We keep getting asked for a new wind-up horn gramophone: no mains, no battery, and the look of a 1910 parlour machine. The buyers are collectors, small hotels and film prop houses who are tired of nursing antiques. I expect 400 a year. It sells at about €1,200, so parts and labour have to stay under €450. We have a mixed wood and metal workshop, with the usual subcontractors within an hour: moulders, foundries, forges, platers, toolmakers, spring and gear people, sheet metal and machining shops.

It plays 10 inch, 78 rpm shellac records: 250 mm across, 7.25 mm hole, grooves from 120 mm radius in to 55 mm. Needles are the standard steel ones, 16 mm long with shanks of 1.0 to 1.6 mm. One winding must last a 3.5 minute side. Old records vary, so the owner needs to set anything from 70 to 80 rpm. Collectors will check two things: needle load between 50 and 120 grams, and the soundbox never more than 10 degrees off the groove.

It stands on a sideboard against a wall, so at most 480 mm front to back with the horn facing forward, and 780 mm high. One person carries it: 9 kg or less without a record. Winding should take no more than 60 turns and 30 N at the handle, but somebody will lean on the crank at full wind, so allow for 100 N there. The horn and the controls get a careless 25 N push now and then and shouldn't bend. The horn has to come off for packing with a screwdriver, and any clock repairer should be able to get the motor out with hand tools.

# The design

**What a 3.5 minute side asks for**

A side is 3.5 × 78 = 273 platter turns. I estimate that needle drag and bearings need about 16 mN m at the platter, still to be tested. That is 273 × 2π × 0.016 = 27 J, or about 37 J stored at 75% efficiency. A falling weight with 100 mm of drop in the case would have to be 38 kg, so the 9 kg limit leaves a spring.

The mainspring is 25 × 0.6 mm strip, 4.6 m long, in a barrel of 88 mm bore. At 0.68% strain it gives 206,000 × 0.0068 × 25 × 0.6² / 6 = 2,100 N mm. Two gear pairs, 119 to 17 and 85 to 17, make 7 × 5 = 35 platter turns per barrel turn. The platter then gets 2.1 / 35 × 0.75 = 45 mN m at full wind. A side uses 7.8 barrel turns, and the spring loses about 0.127 N m per turn. That leaves some 24 mN m at the end, before friction between the coils.

**Winding without a struggle**

A crank of 67 mm throw straight on the spring's arbor would need 2.1 / 0.067 = 31 N, already over the limit. A single-start worm on the 32-tooth wheel would need 32 turns for each turn of the arbor. An eight-start worm gives 4 to 1: 46 crank turns for 11.5 turns of spring, and 7.8 N before friction. At a 45 degree helix the worm can be driven backwards, so a ratchet and sprung pawl hold the shaft.

Leaning on the crank with 100 N sets the steels. At the thread root, 6.5 mm across and 121 mm from the middle of the grip, bending alone is 12,100 / 26.6 = 455 MPa, and with the 6.7 N m of torque it comes to some 505 MPa. The crank is therefore hardened and tempered 42CrMo4, which yields at about 900 MPa. The arbor can see 100 × 67 × 4 = 26.8 N m. Through its 10 mm end with a 4 mm cross hole that is about 210 MPa in shear, more than plain C45 should carry, so it is tempered 42CrMo4 too, good for about 430 MPa in shear.

**Holding the speed, and moving it**

The governor turns ten times faster than the platter, at 780 rpm. Three brass weights of about 21 g on leaf springs each pull outward with 0.021 × 81.7² × 0.013 = 1.8 N. They draw a sleeve upward until its flat disc rubs on a felt pad. The speed is set by where the pad stands.

The speed lever turns a cam with a 6 degree ramp under the pad arm's trim screw. Over its 15 degrees each way the screw rises or falls 0.85 mm, and the pad moves 0.73 mm. The trim screw is reached through the top board with the platter off; it sets 78 rpm and takes up felt wear. A cotton-phenolic governor wheel with helical teeth keeps the fast mesh quiet. Rubber washers, 3 mm squeezed to 2.5, separate the motor from the board.

**Keeping the horn's weight off the record**

The bell has about 0.16 m² of surface in 0.5 mm stainless sheet, some 0.8 kg with its lock seams and rolled rim. Carried on the arm it would swamp a 120 gram needle load. A bracket behind the case carries the horn instead, and the arm swings underneath its collar. The bracket is aluminium, since iron would weigh 2.7 times as much. It is sand-cast, because 400 a year would have to pay back a die.

The soundbox's own weight loads the needle. Its ring, back and neck are about 25 cm³: 67 g in aluminium, 212 g in brass. Brass would break the limit, so they are aluminium. The swan-neck tube turns through 106 degrees, which puts the soundbox 3 degrees off the groove one way at the outside and 7 the other way at the inside. The sound passage is 12 mm at its narrowest, in that tube, and widens to 34 mm at the horn.

**A bell from ten petals**

The mouth is about 380 mm and the top stands at about 688 mm. Scaling the bell up to the 780 mm limit would add some 0.5 kg. A bell spun in one piece would have to open from a 56 mm throat to that mouth, in stainless, with repeated annealing. Ten equal petals need one shallow press tool, used 4,000 times a year. They join in lock seams with soft solder, and the rolled rim stiffens the edge. Three rolled cones, welded, make the elbow. Its socket slips 28 mm over a brass nipple, and one M3 screw in the nipple's groove keeps it there while letting the horn swivel.

**Case and motor frame**

Plywood walls, 10 mm thick, sit in grooves in a moulded plinth and a beech frieze. Turned beech columns cover the corners, and everything is painted black. The motor hangs under the top board between two 3 mm steel plates, 81 mm apart on three pillars. Platter, crank and tone arm come off, then four wood screws free the board with the motor on it. The winding shaft ends 107 mm from the spindle and the great wheel's teeth reach 110.5, so both pass the frieze at 112.

**How the pieces are made**

- Motor plates, the two deck levers and the brass wheel blanks are laser-cut. Bearing holes are reamed in one jig, so gear centres don't depend on the laser.
- Shafts are turned, with pinions hobbed on them. The land next to each pinion lies under the tooth roots, so the hob runs out freely.
- Barrel and platter are spun, which asks for rounded corners. The spring strip sits clear of the barrel's corner.
- The arm elbow is sand-cast brass over a core, then machined at its fits and chromed.
- Flanged bronze bushes, balls, spring pins, shoulder screws, fasteners and needles are bought.

**Order of assembly**

Case parts are glued and painted. The spring goes into its barrel, and the great wheel closes it. Spindle and governor are meshed first, since their teeth are helical, and lowered together on to the bottom plate with the rest of the train. The top plate, winding gear, board and controls follow. The bracket is bolted on before the motor closes the case. Then come floor, platter, crank, arm, soundbox and horn, and 78 rpm is set last.

**Check against the brief**

- Height: met, about 688 mm of 780. Depth: met, about 420 mm of 480, from plinth front to bracket back.
- Mass: to be tested; I estimate 8.91 kg without a record. The long spring with its barrel, and the lock seams, are what I would not give up. The platter is aluminium for this reason: in steel its 68 cm³ would weigh 68 × (7.85 − 2.7) = 350 g more, and the total would be 8.91 + 0.35 = 9.26 kg. A lighter platter evens out the speed less, so that has to be tested, along with its stiffness, and the first machine has to be weighed, since my estimate could be out by more than the 90 g in hand.
- One winding: to be tested; I estimate about 4 minutes.
- 70 to 80 rpm: to be tested; I estimate 63 to 88.
- Winding: met, 46 turns of 60. Even at 50% efficiency the hand force is 16 N of 30.
- 100 N on the crank: to be tested. Crank and arbor hold by the sums above, but the 4 mm wide brass great wheel could see 450 N at its teeth, and the bronze winding wheel 26.8 / 0.0283 = 950 N. Tooth stress in both, and in the 17-tooth pinion, must be worked out before release, and the teeth made wider if they would yield.
- Needle load: to be tested; I estimate 73 grams.
- Soundbox angle: met, about 7 degrees of 10 at the worst groove.
- Records and needles: met. The tip is 7.1 mm, the needle socket 1.7 mm with a clamp screw, and the arm reaches both ends of the grooves.
- 25 N push: to be tested on the horn: its elbow sees only about 20 MPa in plain bending, but the thin mitred seams could yield locally. Thin sheet saves mass and forms easily, but this stays open: the local stress at the seams and the bell's rim has to be calculated, and thicker sheet used where it passes yield, with only 90 g in hand. The speed lever holds by sums. In 1 mm DC01 it would yield from about 23 N sideways if its shaft is jammed, and from about 3 N if pulled upward. It is 3 mm thick, which even at that yield stress takes 3 × 23 = 69 N sideways and 3² × 3 = 27 N upward, and it is S355 like the brake lever, which yields later. Its finger tab is 15 mm high, since sheet that thick can't be folded to 6 mm. An upward pull of 25 N at the tab, 85 mm out, tips the lever on the shaft's shoulder, some 2.5 mm from the middle of its screw: 25 × 85 / 2.5 = 850 N. That is about 100 MPa in the M4 screw and 200 MPa on the shoulder, which both carry. The shaft's upper end is 10 mm for this; at 8 mm the shoulder would be little more than half as large. The brake lever's handle, 8 × 2 mm and 42 mm long, sees 25 × 42 / (8 × 2² / 6) = 197 MPa, under the 355 MPa of S355, so it holds.
- Horn off with a screwdriver: met, one screw. Motor out with hand tools: met, by the four wood screws once platter, crank and arm are off.
- €450: not costed; subcontractors' prices and our own hours have to be added up first. The single petal tool, sand castings, laser-cut blanks and bought bushes serve it.

design.py (build123d, millimetres) builds the pieces and their assembly, and ends with product, the parts list, where each made piece names the folder of its shop programs. Its other words: bodies: what moves as one, the first standing still; joins: how the copies of a body hold; joints: a tree, each at 0 in the pose drawn; stops: copies that meet at the end of a range; couples: gears, screws, belts and cables; followers: pushed along until they touch; springs: their two ends; order: each copy with the way it comes from, and how far; show: about six seconds of the product at work; prop: only held or worked on; yearly: how many are made in a year; spec: the ratings, loads, sizes and flows of such a product. Part 1 of 3:

FILE: design.py
"""Wind-up horn gramophone: wooden case, spring motor with governor, tone arm, soundbox and a bell of ten petals."""
from math import acos, asin, atan, atan2, cos, degrees, pi, radians, sin, tan

from build123d import *


# Case: half widths from the spindle, heights from the floor
PLINTH, PLINTH_IN, PLINTH_TOP = 190, 124, 44
FOOT, FOOT_H = 43, 11
FLOOR, FLOOR_T = 145, 4
BODY, WALL, GROOVE, REBATE = 143, 10, 5, 5
FRIEZE, FRIEZE_IN, FRIEZE_Z = 150, 112, 153
BOARD, BOARD_Z, DECK = 166, 166, 178
COLUMN_H, WALL_H = FRIEZE_Z - PLINTH_TOP, FRIEZE_Z - PLINTH_TOP + 2 * GROOVE
FOOT_SCREWS = [(157, -173), (173, -157)]  # one into each side of the mitre
FLOOR_SCREW, BOARD_SCREW = (0, -135), (0, -123)  # the board is screwed down from above, with flush black heads under the platter's rim
PLINTH_EDGE = [(PLINTH, 20, 5), (180, 23, 2.1), (175, 32, 12), (163, 36, 2.1), (161, 39.5, 2), (156, 40.5, 2.1), (153, PLINTH_TOP, 2)]
BOARD_EDGE = [(BOARD, 171, 3), (160, 174, 8), (153, 174.5, 2.1), (151, DECK)]
COLUMN = [(7.5, 0), (7.5, 11.5), (6.8, 13, 1), (9.6, 16, 1.2), (5.5, 19.5, 2), (6.5, 24, 3), (11.5, 27.5, 0.8), (7, 30.5, 1), (11.5, 38, 12),
          (12, 44.5), (11.3, 46, 1), (12, 47.5), (12, 50, 3), (7, 64, 12), (7.5, 70.5, 2), (11.5, 74, 1), (7.7, 77.5, 1), (10.3, 80.5, 1),
          (8, 83.3, 1), (10, 86, 1), (8.2, 88.6, 1), (9.5, 91, 1), (7.5, COLUMN_H)]

# Spring motor
# Gears are (module, teeth, profile shift, helix). 4 crank turns wind one turn, which gives 35 platter turns; the governor runs at 780 rpm
PLAY, BACKLASH, KNURL = 0.05, 0.08, 0.05
WORM, WINDING_WHEEL = (1.25, 8, 0, -45), (1.25, 32, 0, -45)
GREAT_WHEEL, SECOND_PINION = (1, 119, 0, 0), (1, 17, 0, 0)
SECOND_WHEEL, SPINDLE_PINION = (0.8, 85, 0, 0), (0.8, 17, 0, 0)
GOVERNOR_WHEEL, GOVERNOR_PINION = (0.5, 120, -0.3, -30), (0.5, 12, 0.3, 30)  # fibre on steel, helical for quiet; the thrust seats the governor on its ball
PLATE, LOWER, UPPER = 3, 53, 134  # the plates' inner faces
BUSH_WALL, BUSH_L, END_FLOAT = 2, 4, 0.6  # flanged bushes of oil-soaked bronze; the length is under the flange
GREAT_Z, SECOND_Z, GOVERNOR_Z, GREAT_T, WHEEL_T, FIBRE_T, PINION_L = 91, 84, 127, 4, 3, 4, 6
SECOND_SHOULDER = 14  # just under the roots of the second pinion, so the hob runs out over it
CRANK_Y, CRANK_Z, WORM_L, WINDING_T = 12, 148, 16, 8


def pitch_radius(gear):
    return gear[0] * gear[1] / 2 / cos(radians(gear[3]))


def tip_radius(gear):
    return pitch_radius(gear) + gear[0] * (1 + gear[2])


def polar(r, angle):
    return Vector(r * cos(radians(angle)), r * sin(radians(angle)))


def bearing(v):
    return degrees(atan2(v.Y, v.X))


def apex(base, first, second):
    """The point that lies first from the origin and second from base, to the left of base."""
    return polar(first, bearing(base) + degrees(acos((first**2 + base.length**2 - second**2) / (2 * first * base.length))))


ARBOR = Vector(50, CRANK_Y + pitch_radius(WORM) + pitch_radius(WINDING_WHEEL))
SECOND = apex(ARBOR, pitch_radius(SECOND_WHEEL) + pitch_radius(SPINDLE_PINION), pitch_radius(GREAT_WHEEL) + pitch_radius(SECOND_PINION))
GOVERNOR = polar(pitch_radius(GOVERNOR_WHEEL) + pitch_radius(GOVERNOR_PINION), -72)
SPEED = Vector(43, -43)
PILLARS, PILLAR_SPIGOT = [(-45, -40), (92, -30), (4, 98)], (7, 2.5)
PLATE_EDGE = [(-64, -52, 11), (104, -52, 20), (104, 30, 30), (0, 116, 11)]
WINDOWS, BOTTOM_WINDOW = [((-22, -22), 30), ((20, 64), 36)], ((64, 8), 52)
RUBBER_D, RUBBER_T, RUBBER_SET, RUBBER_SEAT, HANGER_D = 16, 3, 2.5, 2, 7
BARREL_R, BARREL_T, BARREL_CORNER, BARREL_H, FLANGE_R, BARREL_SCREW_R, CORE_R = 44, 1.5, 3, 28.5, 55, 51.5, 12
SPRING_T, SPRING_W, SPRING_HALF_TURNS, SPRING_TAB, SPRING_BEND, EYE_D = 0.6, 25, 54, 3, 2.8, 7
SPRING_STRAIN = 0.0068  # at full wind: 2.1 N m; the 4.6 m strip runs down in 11.5 turns and holds the speed for 4 minutes
HOOK_AT, HOOK_SHANK, HOOK_NECK, HOOK_HEAD, HOOK_RIVET = -11, 3, (4.5, 1.1), (6.5, 0.9), (5, 0.8)
GROOVE_W, GROOVE_FLOOR = 2, 6.2
ARBOR_D, ARBOR_PIVOT, ARBOR_TOP = 12, 10, BOARD_Z - 2
WINDING_HUB, ARBOR_PIN_D, ARBOR_PIN_Z = 20, 4, ARBOR_TOP - 7
BLOCK_T, BLOCK_X, BLOCK_Y, BLOCK_H, BLOCK_SCREW = 8, (-27, 46), (-20, 14), 22, 9.5
SOCKET_END, SOCKET_DEPTH, CRANK_DOG = 107, 12, 6
RATCHET_R, RATCHET_ROOT, RATCHET_TEETH, RATCHET_FACE = 9, 7, 12, 110  # so far round, a tooth's load pulls the pawl in
PAWL_PIVOT, PAWL_LIFT, PAWL_TAIL, PAWL_SEAT = (-15, 6), 17.4, 9, -1
CLICK_D, CLICK_WIRE, CLICK_COILS, CLICK_FREE = 6, 0.5, 8, 20  # the pawl's spring
BALL_D, STEP_Z, STEP_TOP, STEP_DEPTH = 4, 44, 55, 7.5
SLEEVE_Z, SLEEVE_H, SLEEVE_LIFT, DISC_R, DISC_T, HUB_AF, COLLAR_H = 57, 14, 1.2, 23, 2, 14, 8
LEAF_T, LEAF_W, LEAF_SPAN, LEAF_Z, LEAF_BOW, LEAF_BENDS, LEAF_R = 0.15, 5, 55, 67, 1.3, (4, 22), 0.6
PAD_R, PAD_D, FELT_T, PAD_ARM, PAD_TAIL, PAD_BAR = 16, 6, 2, 24, 28, (5, 8)
PAD_POST, POST_SCREW, TRIM_L, TRIM_HOLE = (16, 8, 18), 5, 16, 8
CAM_T, CAM_HUB, CAM_HALF, CAM_SLOPE, CAM_RAMP, CAM_MIDDLE = 5, 7, 20, 6, 20, 3.7

# Controls, platter and crank
LEVER_T, LEVER_Z, LEVER_L, LEVER_W, LEVER_TAB, LEVER_FLATS, BEND_R = 3, 179.5, 86, 8, 15, 6, 3
SPEED_AT, SCALE_R, SCALE_W, SCALE_T, SCALE_HALF = -45, 81, 12, 1, 20
SPEED_RANGE = round(SCALE_HALF - degrees(asin((LEVER_W + 5.5) / 2 / SCALE_R)), 1)  # to the heads of the scale's screws: 63 to 88 rpm
BRAKE, BRAKE_AT, HANDLE_AT = Vector(-82, -88), -43, 228
BRAKE_T, BRAKE_BEND, BRAKE_ON, BRAKE_BASE_T, BRAKE_SCREWS, BRAKE_RECESS = 2, 2, 11, 1.5, [(8, 16), (-12, 6)], (5, 7)
HANDLE_W, HANDLE_FLAT, HANDLE_SLOPE, HANDLE_RISE, HANDLE_L = 8, 11, 45, 17, 42
SHOE_X, SHOE_W, SHOE_H, SHOE_PAD_Z = 17, 8, 16.5, 193
BRAKE_EDGE = [(-7, -7, 6), (7, -7, 5), (10, 5, 1), (13, 5), (13, 4), (21, 4), (21, 13.2, 2), (-7, 13.2, 6)]
PLATTER_R, PLATTER_T, PLATTER_TOP, PLATTER_RIM, PLATTER_HOLE = 128, 1.2, 199.5, 9, 14
MAT_R, MAT_T, RECORD_R, RECORD_T = 124, 1, 125, 1.5
RECORD_TOP, SPINDLE_TIP, SPINDLE_TOP, SPINDLE_PIN_Z, HUB_Z = PLATTER_TOP + MAT_T + RECORD_T, 7.1, 208, 185, 182
CRANK_D, CRANK_X, THROW, CRANK_BEND, GRIP_D, GRIP_L, GRIP_AXLE, GRIP_PIN = 8, 189, 67, 9, 22, 60, 22, 30

# Bracket and tone arm
POST_Y, COLLAR_R, COLLAR_Z, COLLAR_TOP, SEAT_Z, DRAFT = 197, 21.5, 264, 283, 271, 1.5
SPINE_T, SPINE_BACK, LEDGE_Z, LEDGE_T = 11, 33, 199, 9
BRACKET_FOOT_Z, BRACKET_FOOT, BRACKET_BOLTS = 112, (50, 64, 7), (32, 44)
SPIGOT_D, ELBOW_R, NOSE_L, NOSE_D, NOSE_DEPTH, BOSS_Z = 26, 30, 86, 19, 16, 216
SWIVEL_BOSS = 11.5  # under the arm, from its axis
TUBE_D, TUBE_WALL, TUBE_RUN, TUBE_R, TUBE_TURN, TUBE_LEG = 15, 1.5, 76, 25, 106, 40  # the diaphragm lies within 7 degrees of the groove over a whole side
ARM_AT, LEAN, RAKE, LIFT, SWING = 4, 18, 15, 105, (-22, 55)  # swung out, the arm leaves record and platter free to lift off
ELBOW_RADII, ELBOW_WALL = (13.75, 11), 3  # at the top and where the bend ends
STOP_Z, SLOT_AT, SLOT_W, SLOT_FLOOR, SLOT_TURN = 268.5, 8, 3.2, 2.5, 50  # stops for swing and lift
SPINE = [(17, COLLAR_TOP - 2), (31, COLLAR_TOP - 2, 7), (SPINE_BACK, 235, 60), (31, 165, 60), (-15, 112, 60), (-50, 92), (-50, 132), (-12, 150, 30), (11, 180, 25),
         (9, LEDGE_Z, 3), (-8, LEDGE_Z, 2), (-8, LEDGE_Z + LEDGE_T, 2), (18, LEDGE_Z + LEDGE_T, 6), (18, COLLAR_Z)]  # y from the pivot, z
SPINE_LEAVES = [(25, z) for z in range(186, 260, 16)]

# Soundbox: z from the back of its ring toward the cover, the needle toward -y
BOX_R, BOX_H, BOX_BORE, BOX_SEAT, BOX_SCREW_R = 31.5, 9.5, 23.8, 26.5, 29
BACK_T, BACK_RIM, NECK_FLANGE, NECK_L, NECK_DEPTH, NECK_SCREW_R, SOUND_BORE = 4, 2, 2.5, 12, 11, 14.5, 13
GASKET_T, GASKET_SET, FOIL, COVER_T = 1.5, 1.2, 0.15, 0.5
SEAT_DEPTH = 2 * GASKET_SET + FOIL + COVER_T
BAR_Z, BAR_D, BAR_BEND, PIVOT_Y, NOTCH_W, NOTCH_Z, PIVOT_FLAT = 6.5, 1.6, 2.5, 27.5, 5, 4, 11
PIVOT_HOLE, PIVOT_SEAT = 1.2, 2.8  # a 90 degree seat on each side of the stem
STEM_D, CHUCK_D, CHUCK_TOP, CHUCK_END, CHUCK_DEPTH, NEEDLE_L, NEEDLE_D = 4, 7, 20, 44, 6, 16, 1.6

# Horn
HORN_AT, HORN_T, SEAM_GAP = 13, 0.5, 0.1
SOCKET_D, SOCKET_BORE, SOCKET_TOP, SOCKET_BEAD, HORN_TAPER = 36, 34, 312, (38.4, 6), 0.12
NIPPLE_BORE, NIPPLE_PLAY, NIPPLE_TIGHT, NIPPLE_GROOVE, KEEPER_Z = 27, 0.15, 0.06, (30, 4), COLLAR_TOP + 3
SEGMENTS = [(33, 10), (30, 30), (34, 48)]  # length, lean from upright
PETALS, LOCK, THROAT_LAP = 10, 1.5, 10  # LOCK: half the width of a lock seam
THROAT_R = SOCKET_BORE / 2 + HORN_TAPER * sum(length for length, _ in SEGMENTS) - HORN_T - 0.15
RIM_CURL = (1.5, 300)  # radius and angle of the rolled edge
BELL = [(THROAT_R, THROAT_R, 0), (36, 35.5, 37), (48, 46.5, 81), (67, 64.5, 126), (94, 91, 168), (129, 129, 199),
        (158, 162, 222), (185, 190, 232)]  # radius at the seam, radius at mid petal, height

BOTTOM = (Align.CENTER, Align.CENTER, Align.MIN)
TOP = (Align.CENTER, Align.CENTER, Align.MAX)
CUT = Mode.SUBTRACT


def outline(points):
    """A face through points (x, y) or (x, y, corner radius)."""
    with BuildSketch() as sketch:
        with BuildLine():
            Polyline(*[p[:2] for p in points], close=True)
        make_face()
        for x, y, r in (p for p in points if len(p) == 3):
            fillet(sketch.vertices().sort_by_distance((x, y, 0))[0], r)
    face = sketch.face()
    return face if face.normal_at().Z > 0 else -face


def turned(points):
    """A body of revolution about z through points (radius, z[, corner radius])."""
    with BuildPart() as part:
        with BuildSketch(Plane.XZ):
            add(outline(points))
        revolve()
    return part.part


def steps(start, *lands, chamfer=0.3):
    """The profile of a stepped shaft: lands are (diameter, z at which it ends); both ends are chamfered."""
    points = [(0, start), (lands[0][0] / 2 - chamfer, start)]
    for (d, end), begin in zip(lands, [start + chamfer, *(end for _, end in lands)]):
        points += [(d / 2, begin), (d / 2, end)]
    return [*points[:-1], (d / 2, end - chamfer), (d / 2 - chamfer, end), (0, end)]


def drilled(d, depth):
    """The room of a blind drilled hole, from z = 0 down."""
    return turned([(0, 0), (d / 2, 0), (d / 2, -depth), (0, -depth - 0.3 * d)])


def toothed(gear, z, width):
    """An involute gear from z up; half way up, a tooth points along +x."""
    module, count, shift, helix = gear
    pressure = atan(tan(radians(20)) / cos(radians(helix)))
    pitch, tip = pitch_radius(gear), tip_radius(gear)
    base, root, twist = pitch * cos(pressure), tip - 2.25 * module, degrees(width * tan(radians(helix)) / pitch)
    involute = lambda a: tan(a) - a
    half = lambda r: degrees((pi / 2 + 2 * shift * tan(radians(20)) - BACKLASH) / count + involute(pressure) - involute(acos(min(base / r, 1))))
    radii = [root + (tip - root) * k / 4 for k in range(5)]
    edges = []
    for at in (360 * k / count - twist / 2 for k in range(count)):
        rise, fall = [polar(r, at - half(r)) for r in radii], [polar(r, at + half(r)) for r in radii[::-1]]
        edges += [Edge.make_spline(rise), Edge.make_line(rise[-1], fall[0]), Edge.make_spline(fall),
                  Edge.make_line(fall[-1], polar(root, at + 360 / count - half(root)))]
    face = Face(Wire(edges))
    return Pos(0, 0, z) * (Solid.extrude_linear_with_rotation(face, (0, 0, 0), (0, 0, width), twist) if helix else Solid.extrude(face, (0, 0, width)))


def strip(points, thickness):
    """The side view of a bent strip whose middle runs through points (x, y[, bend radius])."""
    path = [Vector(*p[:2]) for p in points]
    ways = [(b - a).normalized() for a, b in zip(path, path[1:])]
    sides = {1: [], -1: []}
    for p, at, before, after in zip(points, path, [ways[0], *ways], [*ways, ways[-1]]):
        across = Vector(0, 0, 1).cross(before + after) / (1 + before.dot(after)) * thickness / 2
        inner = 1 if before.cross(after).Z > 0 else -1
        for side, row in sides.items():
            q = at + across * side
            row.append((q.X, q.Y, *(r - side * inner * thickness / 2 for r in p[2:])))
    return outline(sides[1] + sides[-1][::-1])


def mitred(section, half):
    """One side of a square frame, along x at -y; section is (distance from the middle, z)."""
    with BuildPart() as part:
        with BuildSketch(Plane.YZ.rotated((0, 0, 180))):
            add(outline(section))
        extrude(amount=half, both=True)
        for side in (1, -1):
            split(bisect_by=Plane(origin=(0, 0, 0), z_dir=(side, -1, 0)))
    return part.part


# ---------------------------------------------------------------- case

def make_plinth():
    with BuildPart() as part:
        add(mitred([(PLINTH_IN, FOOT_H), (PLINTH, FOOT_H), *PLINTH_EDGE, (PLINTH_IN, PLINTH_TOP)], PLINTH))
        with Locations((0, WALL / 2 - BODY, PLINTH_TOP)):
            Box(2 * PLINTH, WALL + 0.2, GROOVE, align=TOP, mode=CUT)
        x, y = FOOT_SCREWS[0]
        with Locations(*[Pos(*p, FOOT_H) * Rot(180, 0, 0) for p in ((x, y), (-x, y), FLOOR_SCREW)]):
            add(drilled(2.4, 15), mode=CUT)
    return part.part


def make_foot():
    """The front right foot, where it stands."""
    with BuildPart() as part:
        with Locations((PLINTH - FOOT, -PLINTH)):
            Box(FOOT, FOOT, FOOT_H, align=Align.MIN)
        with Locations(*[Pos(*p) * Rot(180, 0, 0) for p in FOOT_SCREWS]):
            CounterSinkHole(1.9, 3.7, counter_sink_angle=90)
    return part.part


def make_floor():  # comes off to open the case
    with BuildPart() as part:
        Box(2 * FLOOR, 2 * FLOOR, FLOOR_T, align=BOTTOM)
        with PolarLocations(-FLOOR_SCREW[1], 4), Locations((0, 0, FLOOR_T)):
            CounterSinkHole(1.9, 3.7, counter_sink_angle=90)
    return part.part


def make_wall():
    """Lying with its inner face up; the rebate at +x takes the end of the next wall."""
    with BuildPart() as part:
        with Locations((REBATE - BODY, 0)):
            Box(2 * BODY - REBATE, WALL_H, WALL, align=Align.MIN)
        with Locations((BODY - WALL, 0, REBATE)):
            Box(WALL, WALL_H, WALL, align=Align.MIN, mode=CUT)
    return part.part


WALL_FOOT = PLINTH_TOP - GROOVE
CRANK_NOTCH = (-CRANK_Y, CRANK_Z - WALL_FOOT, CRANK_D + 4)


def make_crank_wall():
    x, y, width = CRANK_NOTCH
    with BuildPart() as part:
        add(make_wall())
        with BuildSketch():
            with Locations((x, WALL_H)):
                SlotCenterToCenter(2 * (WALL_H - y), width, rotation=90)
        extrude(amount=WALL, mode=CUT)
    return part.part


def make_back_wall():
    with BuildPart() as part:
        add(make_wall())
        with Locations((0, BRACKET_FOOT_Z - WALL_FOOT)), GridLocations(*BRACKET_BOLTS, 2, 2):
            Hole(2.25)
    return part.part


def make_column():
    """A three-quarter column: the corner of the case lies in its open quarter."""
    with BuildPart() as part:
        add(turned([(0, 0), *COLUMN, (0, COLUMN_H)]))
        Box(COLUMN_H, COLUMN_H, COLUMN_H, align=Align.MIN, mode=CUT)
    return part.part


def make_frieze():
    with BuildPart() as part:
        add(mitred([(FRIEZE_IN, FRIEZE_Z), (FRIEZE, FRIEZE_Z), (FRIEZE, BOARD_Z), (FRIEZE_IN, BOARD_Z)], FRIEZE))
        with Locations((0, WALL / 2 - BODY, FRIEZE_Z)):
            Box(2 * FRIEZE, WALL + 0.2, GROOVE, align=BOTTOM, mode=CUT)
        with Locations(BOARD_SCREW):
            Hole(1.2)
    return part.part


SPEED_PLACE, BRAKE_PLACE = Pos(SPEED) * Rot(0, 0, SPEED_AT), Pos(BRAKE) * Rot(0, 0, BRAKE_AT)
SCALE_SCREWS = [polar(SCALE_R, side * SCALE_HALF) for side in (1, -1)]
DECK_SCREWS = [*((SPEED_PLACE * Pos(p)).position for p in SCALE_SCREWS), *((BRAKE_PLACE * Pos(*p)).position for p in BRAKE_SCREWS)]
BOARD_SCREWS = [(Rot(0, 0, 90 * k) * Pos(*BOARD_SCREW)).position for k in range(4)]
PAD = GOVERNOR + Vector(0, PAD_R)
PAD_PIVOT, TRIM = PAD + Vector(PAD_ARM, 0), PAD + Vector(PAD_ARM + PAD_TAIL, 0)


def make_top_board():
    with BuildPart() as part:
        with BuildSketch(Plane.XZ):
            add(outline([(BOARD, BOARD_Z), *BOARD_EDGE, *((-x, *rest) for x, *rest in BOARD_EDGE[::-1]), (-BOARD, BOARD_Z)]))
        across = extrude(amount=BOARD, both=True)
        add(across.rotate(Axis.Z, 90), mode=Mode.INTERSECT)
        with Locations((0, 0, DECK)):  # holes under the platter
            Hole(9)
            with Locations(SPEED):
                Hole(6)
            with Locations(TRIM):
                Hole(TRIM_HOLE / 2)
            with Locations(*PILLARS):
                CounterBoreHole(HANGER_D / 2 + 1, RUBBER_D / 2 + 0.5, RUBBER_SEAT)
            with Locations(*BOARD_SCREWS):
                CounterSinkHole(1.9, 3.7, counter_sink_angle=90)
            with Locations(BRAKE):
                Hole(*BRAKE_RECESS)
            with Locations(*DECK_SCREWS):
                add(drilled(2, 10), mode=CUT)
    return part.part


# ---------------------------------------------------------------- motor

BLOCK_SCREWS = [(ARBOR.X + x, CRANK_Y + j * BLOCK_SCREW) for x in BLOCK_X for j in (-1, 1)]
RATCHET_X = ARBOR.X + BLOCK_X[0] - BLOCK_T / 2 - 0.5 - PLATE
CLICK = Vector(RATCHET_X + PLATE / 2, CRANK_Y + PAWL_PIVOT[0] - PAWL_TAIL)
CLICK_L = CRANK_Z + PAWL_PIVOT[1] + PAWL_SEAT - UPPER - PLATE
POST_AT = PAD_PIVOT + Vector(0, (PAD_BAR[0] + 1 + PAD_POST[1]) / 2)
POST_SCREWS = [POST_AT + Vector(x, 0) for x in (-POST_SCREW, POST_SCREW)]
COMMON_SEATS = [(ARBOR, ARBOR_PIVOT), (SECOND, 5 + 2 * BUSH_WALL), *((Vector(*p), PILLAR_SPIGOT[0]) for p in PILLARS)]
TOP_BEARINGS = [*COMMON_SEATS, (Vector(), 8 + 2 * BUSH_WALL), (GOVERNOR, 4 + 2 * BUSH_WALL), (SPEED, 10), (CLICK, 4)]
BOTTOM_BEARINGS = [*COMMON_SEATS, (Vector(), 9), (GOVERNOR, 9), (SPEED, 6)]
TOP_CUTS, BOTTOM_CUTS = [(TRIM, TRIM_HOLE)], [BOTTOM_WINDOW, *((p, 3.4) for p in POST_SCREWS)]
SHOULDER_Z, PIVOT_TOP = UPPER + PLATE - BUSH_L - END_FLOAT, UPPER + PLATE + BUSH_WALL


def motor_plate(holes):
    with BuildPart() as part:
        with BuildSketch():
            add(outline(PLATE_EDGE))
            for at, d in [*holes, *WINDOWS]:
                with Locations(at):
                    Circle(d / 2, mode=CUT)
        extrude(amount=PLATE)
    return part.part


def make_top_plate():
    return motor_plate([*TOP_BEARINGS, *TOP_CUTS, *((p, 3) for p in BLOCK_SCREWS)])


def make_bottom_plate():
    return motor_plate([*BOTTOM_BEARINGS, *BOTTOM_CUTS])

def make_pillar():
    """Its spigots line up the two plates."""
    (d, long), high = PILLAR_SPIGOT, UPPER - LOWER
    with BuildPart() as part:
        add(turned(steps(-long, (d - PLAY, 0), (10, high), (d - PLAY, high + long))))
        with Locations(Pos(0, 0, high + long), Pos(0, 0, -long) * Rot(180, 0, 0)):  # M4
            Hole(2, 10)
            add(drilled(3.3, 13), mode=CUT)
    return part.part


HANGER_H, HANGER_TOP = BOARD_Z - RUBBER_SET - UPPER - PLATE, DECK - RUBBER_SEAT + RUBBER_SET - UPPER - PLATE

def make_hanger():
    """Hexagon bar; its M4 stud holds the top plate on a pillar. Its neck passes clear through the board and sets the squeeze of both rubber washers."""
    with BuildPart() as part:
        with BuildSketch():
            RegularPolygon(6, 6, major_radius=False)
        extrude(amount=HANGER_H)
        add(turned([(0, -10), (1.5, -10), (2, -9.5), (2, -2), (1.5, -2), (1.5, 0), (0, 0)]))
        Cylinder(HANGER_D / 2, HANGER_TOP, align=BOTTOM)
        with Locations((0, 0, HANGER_TOP)):  # M4
            Hole(2, 10)
            add(drilled(3.3, 13), mode=CUT)
    return part.part


def ring(outer, bore, thickness):
    with BuildPart() as part:
        Cylinder(outer / 2, thickness, align=BOTTOM)
        Hole(bore / 2)
    return part.part


def make_rubber_washer():
    return ring(RUBBER_D, HANGER_D - 0.2, RUBBER_T)


BARREL_Z = GREAT_Z + GREAT_T
CORE_TOP = BARREL_Z + BARREL_H
SPRING_Z = BARREL_Z + (BARREL_H - BARREL_CORNER) / 2  # the strip lies clear of the barrel's corner
SPRING_START, SPRING_EYE = CORE_R + SPRING_T / 2, HOOK_AT - degrees((EYE_D - HOOK_NECK[0]) / 2 / BARREL_R)


def make_arbor():
    with BuildPart() as part:
        add(turned(steps(LOWER - PLATE, (ARBOR_PIVOT - PLAY, LOWER), (ARBOR_D - PLAY, BARREL_Z + 0.6), (2 * CORE_R, CORE_TOP), (ARBOR_D - PLAY, UPPER - 0.3),
                         (ARBOR_PIVOT - PLAY, ARBOR_TOP))))
        chamfer(part.edges().filter_by(GeomType.CIRCLE).group_by(SortBy.RADIUS)[-1].sort_by(Axis.Z)[-1], 1)
        with Locations((GROOVE_FLOOR, SPRING_T / 2 - SPRING_BEND, BARREL_Z)):  # the groove that catches the mainspring
            Box(CORE_R, GROOVE_W, BARREL_H, align=(Align.MIN, Align.MAX, Align.MIN), mode=CUT)
        with Locations((SPRING_START - SPRING_BEND, 0, BARREL_Z)):  # room for the bend of its hook
            Box(CORE_R, SPRING_BEND, BARREL_H, align=(Align.MIN, Align.MAX, Align.MIN), mode=CUT)
        with Locations(Pos(0, 0, ARBOR_PIN_Z) * Rot(0, 90, 0)):
            Hole(ARBOR_PIN_D / 2)
    return part.part


def make_barrel():
    """A spun cup, closed end on z = 0; the great wheel is its lid."""
    wall, rim, bend = BARREL_R + BARREL_T / 2, BARREL_H - BARREL_T / 2, BARREL_CORNER + BARREL_T / 2
    with BuildPart() as part:
        with BuildSketch(Plane.XZ):
            add(strip([(ARBOR_D / 2, -BARREL_T / 2), (wall, -BARREL_T / 2, bend), (wall, rim, bend), (FLANGE_R, rim)], BARREL_T))
        revolve()
        with PolarLocations(BARREL_SCREW_R, 4, 45):
            Hole(1.7)
        with Locations(Pos(BARREL_R + BARREL_T, 0, CORE_TOP - SPRING_Z) * Rot(0, 90, 0)):
            Hole(HOOK_SHANK / 2 + 0.05, 2 * BARREL_T)
    return part.part


HOOK_GRIP = BARREL_T + 0.05


def spring_hook(end):
    """A shouldered stud, with its shoulder on z = 0 and its head inside the barrel."""
    (neck, gap), (head, thick) = HOOK_NECK, HOOK_HEAD
    return turned([(0, -gap - thick), (head / 2, -gap - thick, 0.5), (head / 2, -gap), (neck / 2, -gap), (neck / 2, 0), (HOOK_SHANK / 2, 0), *end])


def make_spring_hook():
    r, top = HOOK_RIVET[0] / 2, HOOK_GRIP + HOOK_RIVET[1]
    return spring_hook([(HOOK_SHANK / 2, HOOK_GRIP), (r, HOOK_GRIP), (r, top), (0, top)])


def spring_reach():
    """Where the middle of the mainspring crosses the x axis, from the arbor outward."""
    first, last, count = SPRING_START + 1.1, BARREL_R - 3, SPRING_HALF_TURNS - 4
    return [SPRING_START, SPRING_START, *(first + (last - first) * k / count for k in range(count + 1)), BARREL_R - 1.5, BARREL_R - SPRING_T / 2]


def make_mainspring():
    """Half wound. The first coil grips the arbor and keeps its hook in the groove; the eye hangs loose on the stud, so it bears pull but no bending."""
    reach, hook = spring_reach(), SPRING_START - SPRING_BEND
    with BuildPart() as part:
        with BuildSketch():
            with BuildLine():
                for side in (SPRING_T / 2, -SPRING_T / 2):
                    for k, (a, b) in enumerate(zip(reach, reach[1:])):
                        CenterArc(((-1) ** k * (a - b) / 2, 0), (a + b) / 2 + side, 180 * (k % 2), 180)
                    CenterArc((hook, 0), SPRING_BEND + side, -90, 90)
                    Polyline((hook, -SPRING_BEND - side), (hook - SPRING_TAB, -SPRING_BEND - side), (hook - SPRING_TAB, -SPRING_BEND))
                Line((reach[-1] - SPRING_T / 2, 0), (reach[-1] + SPRING_T / 2, 0))
            make_face()
        extrude(amount=SPRING_W / 2, both=True)
        with Locations(Pos(polar(BARREL_R, SPRING_EYE)) * Rot(0, 0, SPRING_EYE) * Rot(0, 90, 0)):
            Cylinder(EYE_D / 2, 4 * SPRING_T, mode=CUT)
    return part.part


def make_great_wheel():
    with BuildPart() as part:
        add(toothed(GREAT_WHEEL, 0, GREAT_T))
        Hole(ARBOR_D / 2)
        with PolarLocations(BARREL_SCREW_R, 4, 45):  # M3
            Hole(1.5)
    return part.part


def make_winding_wheel():
    """Its hub stands above the teeth and takes the arbor's cross pin."""
    with BuildPart() as part:
        add(toothed(WINDING_WHEEL, -WINDING_T / 2, WINDING_T))
        Cylinder(WINDING_HUB / 2, ARBOR_TOP - CRANK_Z, align=BOTTOM)
        Hole(ARBOR_PIVOT / 2)
        with Locations(Pos(0, 0, ARBOR_PIN_Z - CRANK_Z) * Rot(0, 90, 0)):
            Hole(ARBOR_PIN_D / 2)
    return part.part


WORM_NECK, WORM_COLLAR = -BLOCK_X[0] - BLOCK_T / 2 - 2.2, BLOCK_X[1] - BLOCK_T / 2 - 0.2


def make_winding_shaft():
    """The worm's middle is the origin; the crank screws into the end at +z."""
    start, end = RATCHET_X - ARBOR.X, SOCKET_END - ARBOR.X
    with BuildPart() as part:
        add(turned(steps(start - 0.5, (6 + KNURL, start + PLATE), (12 - PLAY, -WORM_NECK - 2), (15, -WORM_NECK), (10, WORM_NECK),
                         (12, WORM_COLLAR - 2), (15, WORM_COLLAR), (12 - PLAY, end))))
        add(toothed(WORM, -WORM_L / 2, WORM_L))
        with Locations((0, 0, end)):  # M8
            CounterSinkHole(4, 4.75, SOCKET_DEPTH + 2, 90)
            Hole(3.4, SOCKET_DEPTH + CRANK_DOG)
    return part.part


def make_bearing_block():
    """About the axis of the winding shaft; the inner block also carries the pawl."""
    with BuildPart() as part:
        with Locations((0, BLOCK_Y[0], UPPER + PLATE - CRANK_Z)):
            Box(BLOCK_T, BLOCK_Y[1] - BLOCK_Y[0], BLOCK_H, align=(Align.CENTER, Align.MIN, Align.MIN))
        with Locations((0, BLOCK_SCREW), (0, -BLOCK_SCREW)):
            Hole(1.7)
        with Locations(Plane.YZ):
            Hole(6)
            with Locations(PAWL_PIVOT):  # M3
                Hole(1.5)
    return part.part


def make_ratchet():
    corners = [polar(r, RATCHET_FACE + 360 * k / RATCHET_TEETH) for k in range(RATCHET_TEETH) for r in (RATCHET_R, RATCHET_ROOT)]
    with BuildPart() as part:
        extrude(outline([(p.X, p.Y) for p in corners]), PLATE)
        Hole(3)
    return part.part


def make_pawl():
    """About its pivot; a spring under its tail, seated on a tongue, presses it into the ratchet."""
    nose, brow, heel = (polar(r, RATCHET_FACE + a) - Vector(*PAWL_PIVOT) for r, a in ((RATCHET_ROOT + 0.05, 1), (12, 1), (RATCHET_R + 0.3, 31)))
    with BuildPart() as part:
        with BuildSketch():
            add(outline([(0, -2), (heel.X, heel.Y), (nose.X, nose.Y), (brow.X, brow.Y, 1.5), (0, 5.5)]))
            Circle(5.5)
            with Locations((-PAWL_TAIL, PAWL_SEAT)):
                Rectangle(CLICK_D + 3, 3.5, align=(Align.CENTER, Align.MIN))
                Rectangle(3, 2, align=(Align.CENTER, Align.MAX))
        extrude(amount=PLATE)
        Hole(2.05)
    return part.part


def make_pawl_spring():
    return ring(CLICK_D, CLICK_D - 2 * CLICK_WIRE, CLICK_L)


SECOND_PINION_Z, SPINDLE_PINION_Z, GOVERNOR_PINION_Z = (z + (t - PINION_L) / 2 for z, t in ((GREAT_Z, GREAT_T), (SECOND_Z, WHEEL_T), (GOVERNOR_Z, FIBRE_T)))
BALL_Z = STEP_TOP - STEP_DEPTH - 1.5 + BALL_D / 2 / sin(radians(59))


def make_second_pinion():
    """Runs in a bush at each end; its wheel is pressed over the knurl, up against the shoulder."""
    with BuildPart() as part:
        add(turned(steps(LOWER - BUSH_L, (5 - PLAY, LOWER + BUSH_WALL), (7.5, SECOND_Z), (8 + KNURL, SECOND_Z + WHEEL_T), (SECOND_SHOULDER, SECOND_PINION_Z + PINION_L),
                         (7.5, SHOULDER_Z), (5 - PLAY, PIVOT_TOP))))
        add(toothed(SECOND_PINION, SECOND_PINION_Z, PINION_L))
    return part.part


def make_second_wheel():
    with BuildPart() as part:
        add(toothed(SECOND_WHEEL, 0, WHEEL_T))
        Hole(4)
    return part.part


def make_spindle():
    """Its rounded tip fits the 7.25 mm hole of a record."""
    lands = steps(BALL_Z + BALL_D / 2, (5 - PLAY, STEP_TOP + 1), (9, SPINDLE_PINION_Z), (11, GOVERNOR_Z), (9 + KNURL, SHOULDER_Z),
                  (8 - PLAY, PLATTER_TOP), (SPINDLE_TIP, SPINDLE_TOP), chamfer=0.8)
    with BuildPart() as part:
        add(turned([*lands[:-3], (SPINDLE_TIP / 2, SPINDLE_TOP, 2.5), lands[-1]]))
        add(toothed(SPINDLE_PINION, SPINDLE_PINION_Z, PINION_L))
        with Locations(Pos(0, 0, SPINDLE_PIN_Z) * Rot(0, 90, 0)):
            Hole(1.5)
    return part.part


def make_step_bearing():
    with BuildPart() as part:
        add(turned(steps(STEP_Z, (9 + KNURL, LOWER), (13, STEP_TOP))))
        with Locations((0, 0, STEP_TOP)):
            add(drilled(5, STEP_DEPTH), mode=CUT)
    return part.part


def make_governor_wheel():
    with BuildPart() as part:
        add(toothed(GOVERNOR_WHEEL, 0, FIBRE_T))
        Hole(4.5)
    return part.part


def make_governor_shaft():
    with BuildPart() as part:
        add(turned(steps(BALL_Z + BALL_D / 2, (5 - PLAY, SLEEVE_Z - 0.75), (4, SLEEVE_Z), (5 - PLAY, SLEEVE_Z + SLEEVE_H + 2 * SLEEVE_LIFT),
                         (6 - PLAY, SHOULDER_Z), (4 - PLAY, PIVOT_TOP))))
        add(toothed(GOVERNOR_PINION, GOVERNOR_PINION_Z, PINION_L))
    return part.part


def make_governor_sleeve():
    """The weights lift its flat disc against the pad."""
    with BuildPart() as part:
        add(turned([(2.5, 0), (DISC_R, 0), (DISC_R, DISC_T), (8, DISC_T), (8, SLEEVE_H), (2.5, SLEEVE_H)]))
        with PolarLocations(HUB_AF / 2, 3), Locations(Pos(0, 0, LEAF_Z - SLEEVE_Z) * Rot(0, 90, 0)):
            Box(COLLAR_H, HUB_AF, 2, align=BOTTOM, mode=CUT)
            Hole(1, HUB_AF / 2)  # M2
    return part.part


def make_governor_collar():
    """Set against the end of the pinion."""
    with BuildPart() as part:
        with BuildSketch():
            RegularPolygon(HUB_AF / 2, 6, major_radius=False)
            Circle(3, mode=CUT)
        extrude(amount=COLLAR_H / 2, both=True)
        with PolarLocations(HUB_AF / 2, 3, 90), Locations(Rot(0, 90, 0)):  # M2
            Hole(1, HUB_AF / 2)
        with Locations(Pos(0, -HUB_AF / 2) * Rot(90, 0, 0)):  # M3
            Hole(1.5, HUB_AF / 2)
    return part.part


def make_governor_leaf():
    """Fitted with a slight bow; it would lie flatter, and so presses the sleeve on its clip."""
    half = [(LEAF_BENDS[0], LEAF_BOW + LEAF_T / 2, LEAF_R), (LEAF_BENDS[1], LEAF_T / 2, LEAF_R), (LEAF_SPAN, LEAF_T / 2)]
    with BuildPart() as part:
        with BuildSketch(Plane.XZ):
            add(strip([*((-x, *rest) for x, *rest in half[::-1]), *half], LEAF_T))
        extrude(amount=LEAF_W, both=True)
        with BuildSketch():
            SlotCenterToCenter(LEAF_SPAN + 2, LEAF_W)
            with GridLocations(LEAF_SPAN / 2, 0, 3, 1):
                Circle(1.1, mode=CUT)
        extrude(amount=LEAF_W, both=True, mode=Mode.INTERSECT)
    return part.part


def make_governor_weight():
    with BuildPart() as part:
        add(turned([(0, 0), (2.5, 0), (2.5, 0.7), (10, 0.7), (10, 8.7, 2), (0, 8.7)]))
        Hole(1)  # M2
    return part.part


WAVE_GAP = 0.7
CAM_Z, CAM_R, PAD_Z = LOWER + WAVE_GAP, (TRIM - SPEED).length, SLEEVE_Z + DISC_T + SLEEVE_LIFT
PAD_PIVOT_Z = PAD_Z + FELT_T + PAD_BAR[1] / 2


def make_speed_shaft():
    top = LEVER_Z + LEVER_T - 0.2
    with BuildPart() as part:
        add(turned(steps(LOWER - PLATE, (6 - PLAY, CAM_Z), (7.5 + KNURL, CAM_Z + CAM_T), (9 - PLAY, UPPER - 4), (11 - PLAY, UPPER), (10 - PLAY, top), chamfer=0.2)))
        with Locations((0, 0, LEVER_Z)), GridLocations(0, LEVER_FLATS + 2, 1, 2):
            Box(9, 2, LEVER_T, align=BOTTOM, mode=CUT)
        with Locations((0, 0, top)):  # M4
            Hole(2, 10)
            add(drilled(3.3, 13), mode=CUT)
    return part.part


RAMP = Pos(0, 0, CAM_MIDDLE) * Rot(CAM_SLOPE, 0, 0)


def cam_plate():
    with BuildSketch() as sketch:
        Circle(CAM_HUB)
        rim = [polar(CAM_R + 5, side * CAM_HALF) for side in (-1, 1)]
        add(outline([(0, -CAM_HUB / 2), *((p.X, p.Y, 2) for p in rim), (0, CAM_HUB / 2)]))
    return sketch.face()


def make_speed_cam():
    """Its ramp raises or lowers the tail of the pad arm."""
    with BuildPart() as part:
        extrude(cam_plate(), CAM_T)
        with Locations(RAMP * Pos(CAM_RAMP, 0)):
            Box(CAM_R, CAM_R, CAM_T, align=(Align.MIN, Align.CENTER, Align.MIN), mode=CUT)
        Hole(3.75)
    return part.part


def make_pad_arm():
    """About its pivot. The pad lies flat on the disc; the trim screw in the tail is turned through the board, 6 rpm a turn, to set 78 with the lever centred."""
    with BuildPart() as part:
        with Locations((-PAD_ARM - PAD_D / 2, 0)):
            Box(PAD_ARM + PAD_TAIL + PAD_D + 2, *PAD_BAR, align=(Align.MIN, Align.CENTER, Align.CENTER))
        with Locations(Plane.XZ):
            Hole(2.05)
        with Locations((PAD_TAIL, 0)):  # M3
            Hole(1.5)
    return part.part


def make_pad_post():
    with BuildPart() as part:
        Box(*PAD_POST, align=BOTTOM)
        with Locations(Pos(0, 0, PAD_PIVOT_Z - LOWER) * Rot(90, 0, 0)):  # M3
            Hole(1.5)
        with GridLocations(2 * POST_SCREW, 0, 2, 1), Locations(Rot(180, 0, 0)):  # M3
            Hole(1.5, 7)
            add(drilled(2.5, 8.5), mode=CUT)
    return part.part


def make_felt_pad():
    with BuildPart() as part:
        Cylinder(PAD_D / 2, FELT_T, align=BOTTOM)
    return part.part


# ---------------------------------------------------------------- controls, platter, crank

def lever_plate():
    """The flat part of the speed lever."""
    with BuildSketch() as sketch:
        Circle(8)
        Rectangle(LEVER_L - BEND_R - LEVER_T, LEVER_W, align=(Align.MIN, Align.CENTER))
        with BuildSketch(mode=CUT):
            Circle(5.15)
            Rectangle(11, LEVER_FLATS + 0.3, mode=Mode.INTERSECT)
    return sketch.face()


def make_speed_lever():
    middle = LEVER_T / 2
    with BuildPart() as part:
        extrude(lever_plate(), LEVER_T)
        with BuildSketch(Plane.XZ):
            add(strip([(LEVER_L - 10, middle), (LEVER_L - middle, middle, BEND_R + middle), (LEVER_L - middle, LEVER_TAB)], LEVER_T))
        extrude(amount=LEVER_W / 2, both=True)
    return part.part


TICKS = range(-12, 13, 3)


def make_speed_scale():
    with BuildPart() as part:
        with BuildSketch():
            SlotArc(Edge.make_circle(SCALE_R, start_angle=-SCALE_HALF, end_angle=SCALE_HALF), SCALE_W)
            with Locations(*SCALE_SCREWS):
                Circle(1.6, mode=CUT)
        extrude(amount=SCALE_T)
        with Locations(*[Rot(0, 0, a) * Pos(SCALE_R, 0, SCALE_T) for a in TICKS]):
            Box(SCALE_W / 2, 0.2, 0.3, align=TOP, mode=CUT)
    return part.part


def make_brake_base():
    with BuildPart() as part:
        with BuildSketch():
            add(outline([(-18, -8, 6), (14, -8, 6), (14, 22, 6), (-18, 13, 6)]))
            Circle(2.15, mode=CUT)
            with Locations(*BRAKE_SCREWS):
                Circle(1.6, mode=CUT)
        extrude(amount=BRAKE_BASE_T)
    return part.part


def make_brake_lever():
    """The shoe stands up inside the platter's rim; the handle rises outside it."""
    middle, bend, top = BRAKE_T / 2, BRAKE_BEND + BRAKE_T / 2, HANDLE_FLAT + HANDLE_RISE / tan(radians(HANDLE_SLOPE))
    with BuildPart() as part:
        extrude(outline(BRAKE_EDGE), BRAKE_T)
        with BuildSketch(Plane.YZ.offset(SHOE_X)):
            add(strip([(5, middle), (middle, middle, bend), (middle, SHOE_H)], BRAKE_T))
        extrude(amount=SHOE_W / 2, both=True)
        with BuildSketch(Plane.XZ.rotated((0, 0, HANDLE_AT))):
            add(strip([(0, middle), (HANDLE_FLAT, middle, bend), (top, HANDLE_RISE + middle, bend), (HANDLE_L, HANDLE_RISE + middle)], BRAKE_T))
        extrude(amount=HANDLE_W / 2, both=True)
        Hole(2.15)
    return part.part


def make_platter():
    """Lies as it is spun: the underside of its top is z = 0, the rim rises."""
    middle = PLATTER_T / 2
    with BuildPart() as part:
        with BuildSketch(Plane.XZ):
            add(strip([(PLATTER_HOLE / 2, -middle), (PLATTER_R - middle, -middle, 2 + middle), (PLATTER_R - middle, PLATTER_RIM - PLATTER_T)], PLATTER_T))
        revolve()
    return part.part


HUB_HEAD, HUB_FLANGE, HUB_SLOT = (16, 0.5), (44, 2), 3.6
HUB_SPIGOT = PLATTER_HOLE / 2 - PLAY


def platter_hub(top):
    seat, r, thick = PLATTER_TOP - PLATTER_T, HUB_FLANGE[0] / 2, HUB_FLANGE[1]
    with BuildPart() as part:
        add(turned([(4, HUB_Z), (10, HUB_Z), (10, seat - thick), (r, seat - thick), (r, seat), (HUB_SPIGOT, seat), *top]))
        with Locations((0, 0, SPINDLE_PIN_Z + 1.5)):  # sits on the spindle's cross pin
            Box(22, HUB_SLOT, 10, align=TOP, mode=CUT)
    return part.part


def make_platter_hub():
    r, h = HUB_HEAD[0] / 2, HUB_HEAD[1]
    return platter_hub([(HUB_SPIGOT, PLATTER_TOP), (r, PLATTER_TOP), (r, PLATTER_TOP + h), (4, PLATTER_TOP + h)])


def make_mat():
    return ring(2 * MAT_R, 20, MAT_T)


def make_record():
    return ring(2 * RECORD_R, 7.25, RECORD_T)


CRANK_START, GRIP_X = SOCKET_END - SOCKET_DEPTH - CRANK_DOG, CRANK_X + CRANK_BEND


def make_crank():
    """The M8 end screws into the winding shaft until its dog point seats; the other end takes the grip's pin."""
    with BuildPart() as part:
        with BuildLine(Plane.XZ):
            FilletPolyline((CRANK_START, 0), (CRANK_X, 0), (CRANK_X, THROW), (GRIP_X + GRIP_AXLE, THROW), radius=CRANK_BEND)
        with BuildSketch(Plane.YZ.offset(CRANK_START)):
            Circle(CRANK_D / 2)
        sweep()
        with Locations(Pos(CRANK_START, 0) * Rot(0, 90, 0)):
            add(ring(2 * CRANK_D, 6, CRANK_DOG), mode=CUT)
        with Locations(Pos(GRIP_X + GRIP_AXLE, 0, THROW) * Rot(0, 90, 0)):  # M5
            Hole(2.5, 12)
    return part.part

def make_grip():
    with BuildPart() as part:
        add(turned([(0, 0), (GRIP_D / 2, 0, 3), (GRIP_D / 2, GRIP_L - 6, 10), (GRIP_D / 2 - 4, GRIP_L, 2), (0, GRIP_L)]))
        with Locations((0, 0, GRIP_L)):
            CounterBoreHole(3.25, 5.5, GRIP_L - GRIP_AXLE - GRIP_PIN + 0.5)
        Cylinder(CRANK_D / 2 + 0.3, GRIP_AXLE + 0.2, align=BOTTOM, mode=CUT)
    return part.part


# ---------------------------------------------------------------- bracket and tone arm

WALL_Y = BODY - POST_Y

BRACKET_HOLES = [(i * BRACKET_BOLTS[0] / 2, BRACKET_FOOT_Z + j * BRACKET_BOLTS[1] / 2) for i in (-1, 1) for j in (-1, 1)]


def bracket_casting(stock=0):
    """Parted on x = 0, with stock on the back of the foot and on top of the collar."""
    width, height, thick = BRACKET_FOOT
    middle, lean = (COLLAR_Z + COLLAR_TOP) / 2, (COLLAR_R + 1) * tan(radians(DRAFT))
    with BuildPart() as part:
        with BuildSketch(Plane.YZ):
            add(outline([(WALL_Y - stock, BRACKET_FOOT_Z - height / 2), (WALL_Y + thick, BRACKET_FOOT_Z - height / 2, 3),
                         (WALL_Y + thick, BRACKET_FOOT_Z + height / 2, 3), (WALL_Y - stock, BRACKET_FOOT_Z + height / 2)]))
        extrude(amount=width / 2, both=True, taper=DRAFT)
        with BuildSketch(Plane.YZ):
            add(outline(SPINE))
        extrude(amount=SPINE_T / 2, both=True, taper=2 * DRAFT)
        fillet([e for e in part.edges(Select.NEW) if e.center().Y > WALL_Y + thick - 1], 2.5)
        with BuildSketch(Plane.YZ), Locations(*SPINE_LEAVES):  # raised leaves down both sides
            Ellipse(2.5, 6)
        extrude(amount=SPINE_T / 2 + 1, both=True)
        with BuildPart():  # the collar, with a bead at each edge, a ridge in front and a rosette on each side
            add(turned([(0, COLLAR_Z), (COLLAR_R + 1, COLLAR_Z, 1), (COLLAR_R + 1, COLLAR_Z + 2.5, 1), (COLLAR_R, COLLAR_Z + 3.5), (COLLAR_R, COLLAR_TOP - 3.5),
                        (COLLAR_R + 1, COLLAR_TOP - 2.5, 1), (COLLAR_R + 1, COLLAR_TOP + stock), (0, COLLAR_TOP + stock)]))
            with BuildSketch(Plane.XY.offset(COLLAR_Z)):
                add(outline([(-12, 3 - COLLAR_R), (0, -COLLAR_R - 2), (12, 3 - COLLAR_R)]))
            extrude(amount=COLLAR_TOP + stock - COLLAR_Z)
            with BuildPart():
                with BuildSketch(Plane.YZ), Locations((0, middle)):
                    Circle(3)
                    with GridLocations(19, 0, 2, 1):
                        Ellipse(5, 2)
                    with PolarLocations(6.3, 2, 42):
                        Ellipse(2.2, 1.4)
                    with PolarLocations(6.3, 2, -42):
                        Ellipse(2.2, 1.4)
                extrude(amount=COLLAR_R + 2, both=True)
                with Locations((0, 0, middle)):
                    Cylinder(COLLAR_R + 1.2, 20, mode=Mode.INTERSECT)
            with BuildSketch(Plane.XZ):
                add(outline([(-COLLAR_R - 3, COLLAR_Z + lean), (0, COLLAR_Z), (COLLAR_R + 3, COLLAR_Z + lean), (COLLAR_R + 3, COLLAR_TOP + stock - lean * bool(stock)),
                             (0, COLLAR_TOP + stock), (-COLLAR_R - 3, COLLAR_TOP + stock - lean * bool(stock))]))
            extrude(amount=COLLAR_R + 3, both=True, mode=Mode.INTERSECT)
    return part.part


def make_bracket():
    with BuildPart() as part:
        add(bracket_casting(2.5))
        split(bisect_by=Plane.XY.offset(COLLAR_TOP), keep=Keep.BOTTOM)
        split(bisect_by=Plane.XZ.offset(-WALL_Y), keep=Keep.BOTTOM)
        with Locations((0, 0, COLLAR_TOP)):
            CounterBoreHole(SPIGOT_D / 2, SOCKET_BORE / 2, COLLAR_TOP - SEAT_Z, COLLAR_TOP - COLLAR_Z + 1)
        with Locations((0, 0, LEDGE_Z + LEDGE_T)):  # M5 for the pivot
            Hole(2.5, LEDGE_T + 1)
        with Locations(Pos(0, SPINE_BACK, STOP_Z) * Rot(-90, 0, 0)):
            Hole(1.5, SPINE_BACK - 10)
        with Locations(*[Pos(x, WALL_Y + BRACKET_FOOT[2] - 0.5, z) * Rot(-90, 0, 0) for x, z in BRACKET_HOLES]):
            CounterSinkHole(2.25, 4.6, 10, 90)
    return part.part


TUBE_WAY = polar(1, TUBE_TURN - 90)
TUBE_END = Vector(TUBE_R, -TUBE_RUN) + polar(TUBE_R, 180 + TUBE_TURN) + TUBE_WAY * TUBE_LEG
NECK_END = BACK_T + NECK_FLANGE + NECK_L
BOX_ON_TUBE = Plane(TUBE_END, x_dir=polar(1, TUBE_TURN), z_dir=TUBE_WAY).location * Pos(0, 0, NECK_END - NECK_DEPTH) * Rot(0, 0, -RAKE)
NEEDLE_TIP = Vector(0, CHUCK_DEPTH - CHUCK_END - NEEDLE_L, BAR_Z - 0.05)
ARM_Z = RECORD_TOP + 0.05 - (Rot(0, -LEAN, 0) * BOX_ON_TUBE * Pos(NEEDLE_TIP)).position.Z  # the needle stands on the record


def elbow_body(wall=0, past=0):
    """The arm's tapered elbow, or with a wall the room in it; both ends run on by past."""
    top, end = (r - wall for r in ELBOW_RADII)
    nose = NOSE_D / 2 - wall
    with BuildPart() as part:
        for k in range(7):
            with BuildSketch(Plane(Pos(0, -ELBOW_R, ARM_Z + ELBOW_R) * Rot(-15 * k, 0, 0) * Pos(0, ELBOW_R))):
                Circle(top + (end - top) * (k / 6) ** 1.3)
        loft()
        with Locations((0, 0, ARM_Z + ELBOW_R)):
            Cylinder(top, SEAT_Z - 0.5 + past - ARM_Z - ELBOW_R, align=BOTTOM)
        with Locations(Pos(0, 0, ARM_Z) * Rot(90, 0, 0)):
            add(turned([(0, ELBOW_R), (end, ELBOW_R), (nose, NOSE_L - NOSE_DEPTH), (nose, NOSE_L + past), (0, NOSE_L + past)]))
    return part.part


def elbow_casting(past=0):
    with BuildPart() as part:
        add(elbow_body(0, past))
        with Locations(Pos(0, 0, ARM_Z) * Rot(90, 0, 0)):  # the ring at the swivel
            add(turned([(0, NOSE_L - 4), (NOSE_D / 2 + 1, NOSE_L - 4, 1.5), (NOSE_D / 2 + 1, NOSE_L + past), (0, NOSE_L + past)]))
        with Locations((0, 0, BOSS_Z - past)):  # the pivot boss
            Cylinder(5, ARM_Z + 12 - BOSS_Z + past, align=BOTTOM)
        with Locations((0, NOSE_DEPTH - NOSE_L - SLOT_AT, ARM_Z)):
            Cylinder(3.5, SWIVEL_BOSS + past / 2, align=TOP)
    return part.part


def stop_notch():
    """What the stop pin sweeps in the arm's spigot."""
    with BuildSketch() as sketch:
        add(outline([(0, 0), *(tuple(polar(SPIGOT_D, 90 - a))[:2] for a in SWING)]))
        offset(amount=1.5)
    return sketch.face()


def make_arm_elbow():
    with BuildPart() as part:
        add(elbow_casting())
        add(elbow_body(ELBOW_WALL, 1), mode=CUT)
        with Locations((0, 0, COLLAR_Z - 0.5)):
            add(ring(2 * SPIGOT_D, SPIGOT_D - 2 * PLAY, 10), mode=CUT)
        with BuildSketch(Plane.XY.offset(STOP_Z - 2)):
            add(stop_notch())
        extrude(amount=10, mode=CUT)
        with Locations(Pos(0, -NOSE_L, ARM_Z) * Rot(90, 0, 0)):
            Hole(TUBE_D / 2 + PLAY, NOSE_DEPTH + 0.5)
        with Locations(Pos(0, NOSE_DEPTH - NOSE_L - SLOT_AT, ARM_Z - SWIVEL_BOSS) * Rot(180, 0, 0)):  # M3
            Hole(1.5, SWIVEL_BOSS)
        with Locations(Pos(0, 0, BOSS_Z) * Rot(180, 0, 0)):
            add(drilled(3.6, 4), mode=CUT)
    return part.part


SLOT_SIDE = LEAN + SLOT_TURN


def make_swan_neck():
    """Swivels in the elbow; a screw in its slot keeps it in and ends the lift."""
    with BuildPart() as part:
        with BuildLine():
            Line((0, 0), (0, -TUBE_RUN))
            bend = JernArc((0, -TUBE_RUN), (0, -1), TUBE_R, TUBE_TURN)
            Line(bend @ 1, TUBE_END)
        with BuildSketch(Plane.XZ):
            Circle(TUBE_D / 2)
            Circle(TUBE_D / 2 - TUBE_WALL, mode=CUT)
        sweep()
        with Locations(Rot(0, SLOT_SIDE, 0) * Pos(0, -SLOT_AT, -SLOT_FLOOR)):
            Box(TUBE_D, SLOT_W, TUBE_D, align=TOP, mode=CUT)
    return part.part


# ---------------------------------------------------------------- soundbox

BOX_SCREWS, NECK_SCREWS = ([polar(r, 90 + 120 * k) for k in range(3)] for r in (BOX_SCREW_R, NECK_SCREW_R))
COVER_Z = SEAT_DEPTH - COVER_T
COVER_EDGE = [(BOX_SEAT - 0.2, 0), (BOX_BORE - 0.7, 0, 1.5), (BOX_BORE - 3, 7, 2), (12, 9.5, 45), (0, 9.5)]
COVER_HOLES, COVER_HOLE_D = [polar(14, -90 + 36 * k) for k in range(1, 10)], 5
FOIL_EDGE = [(BAR_D / 2 + 0.05, 0), (11, 0, 1), (13, 0.5, 3), (15, 0, 1), (17, 0, 1), (19, 0.5, 3), (21, 0, 1), (BOX_SEAT - 0.2, 0)]
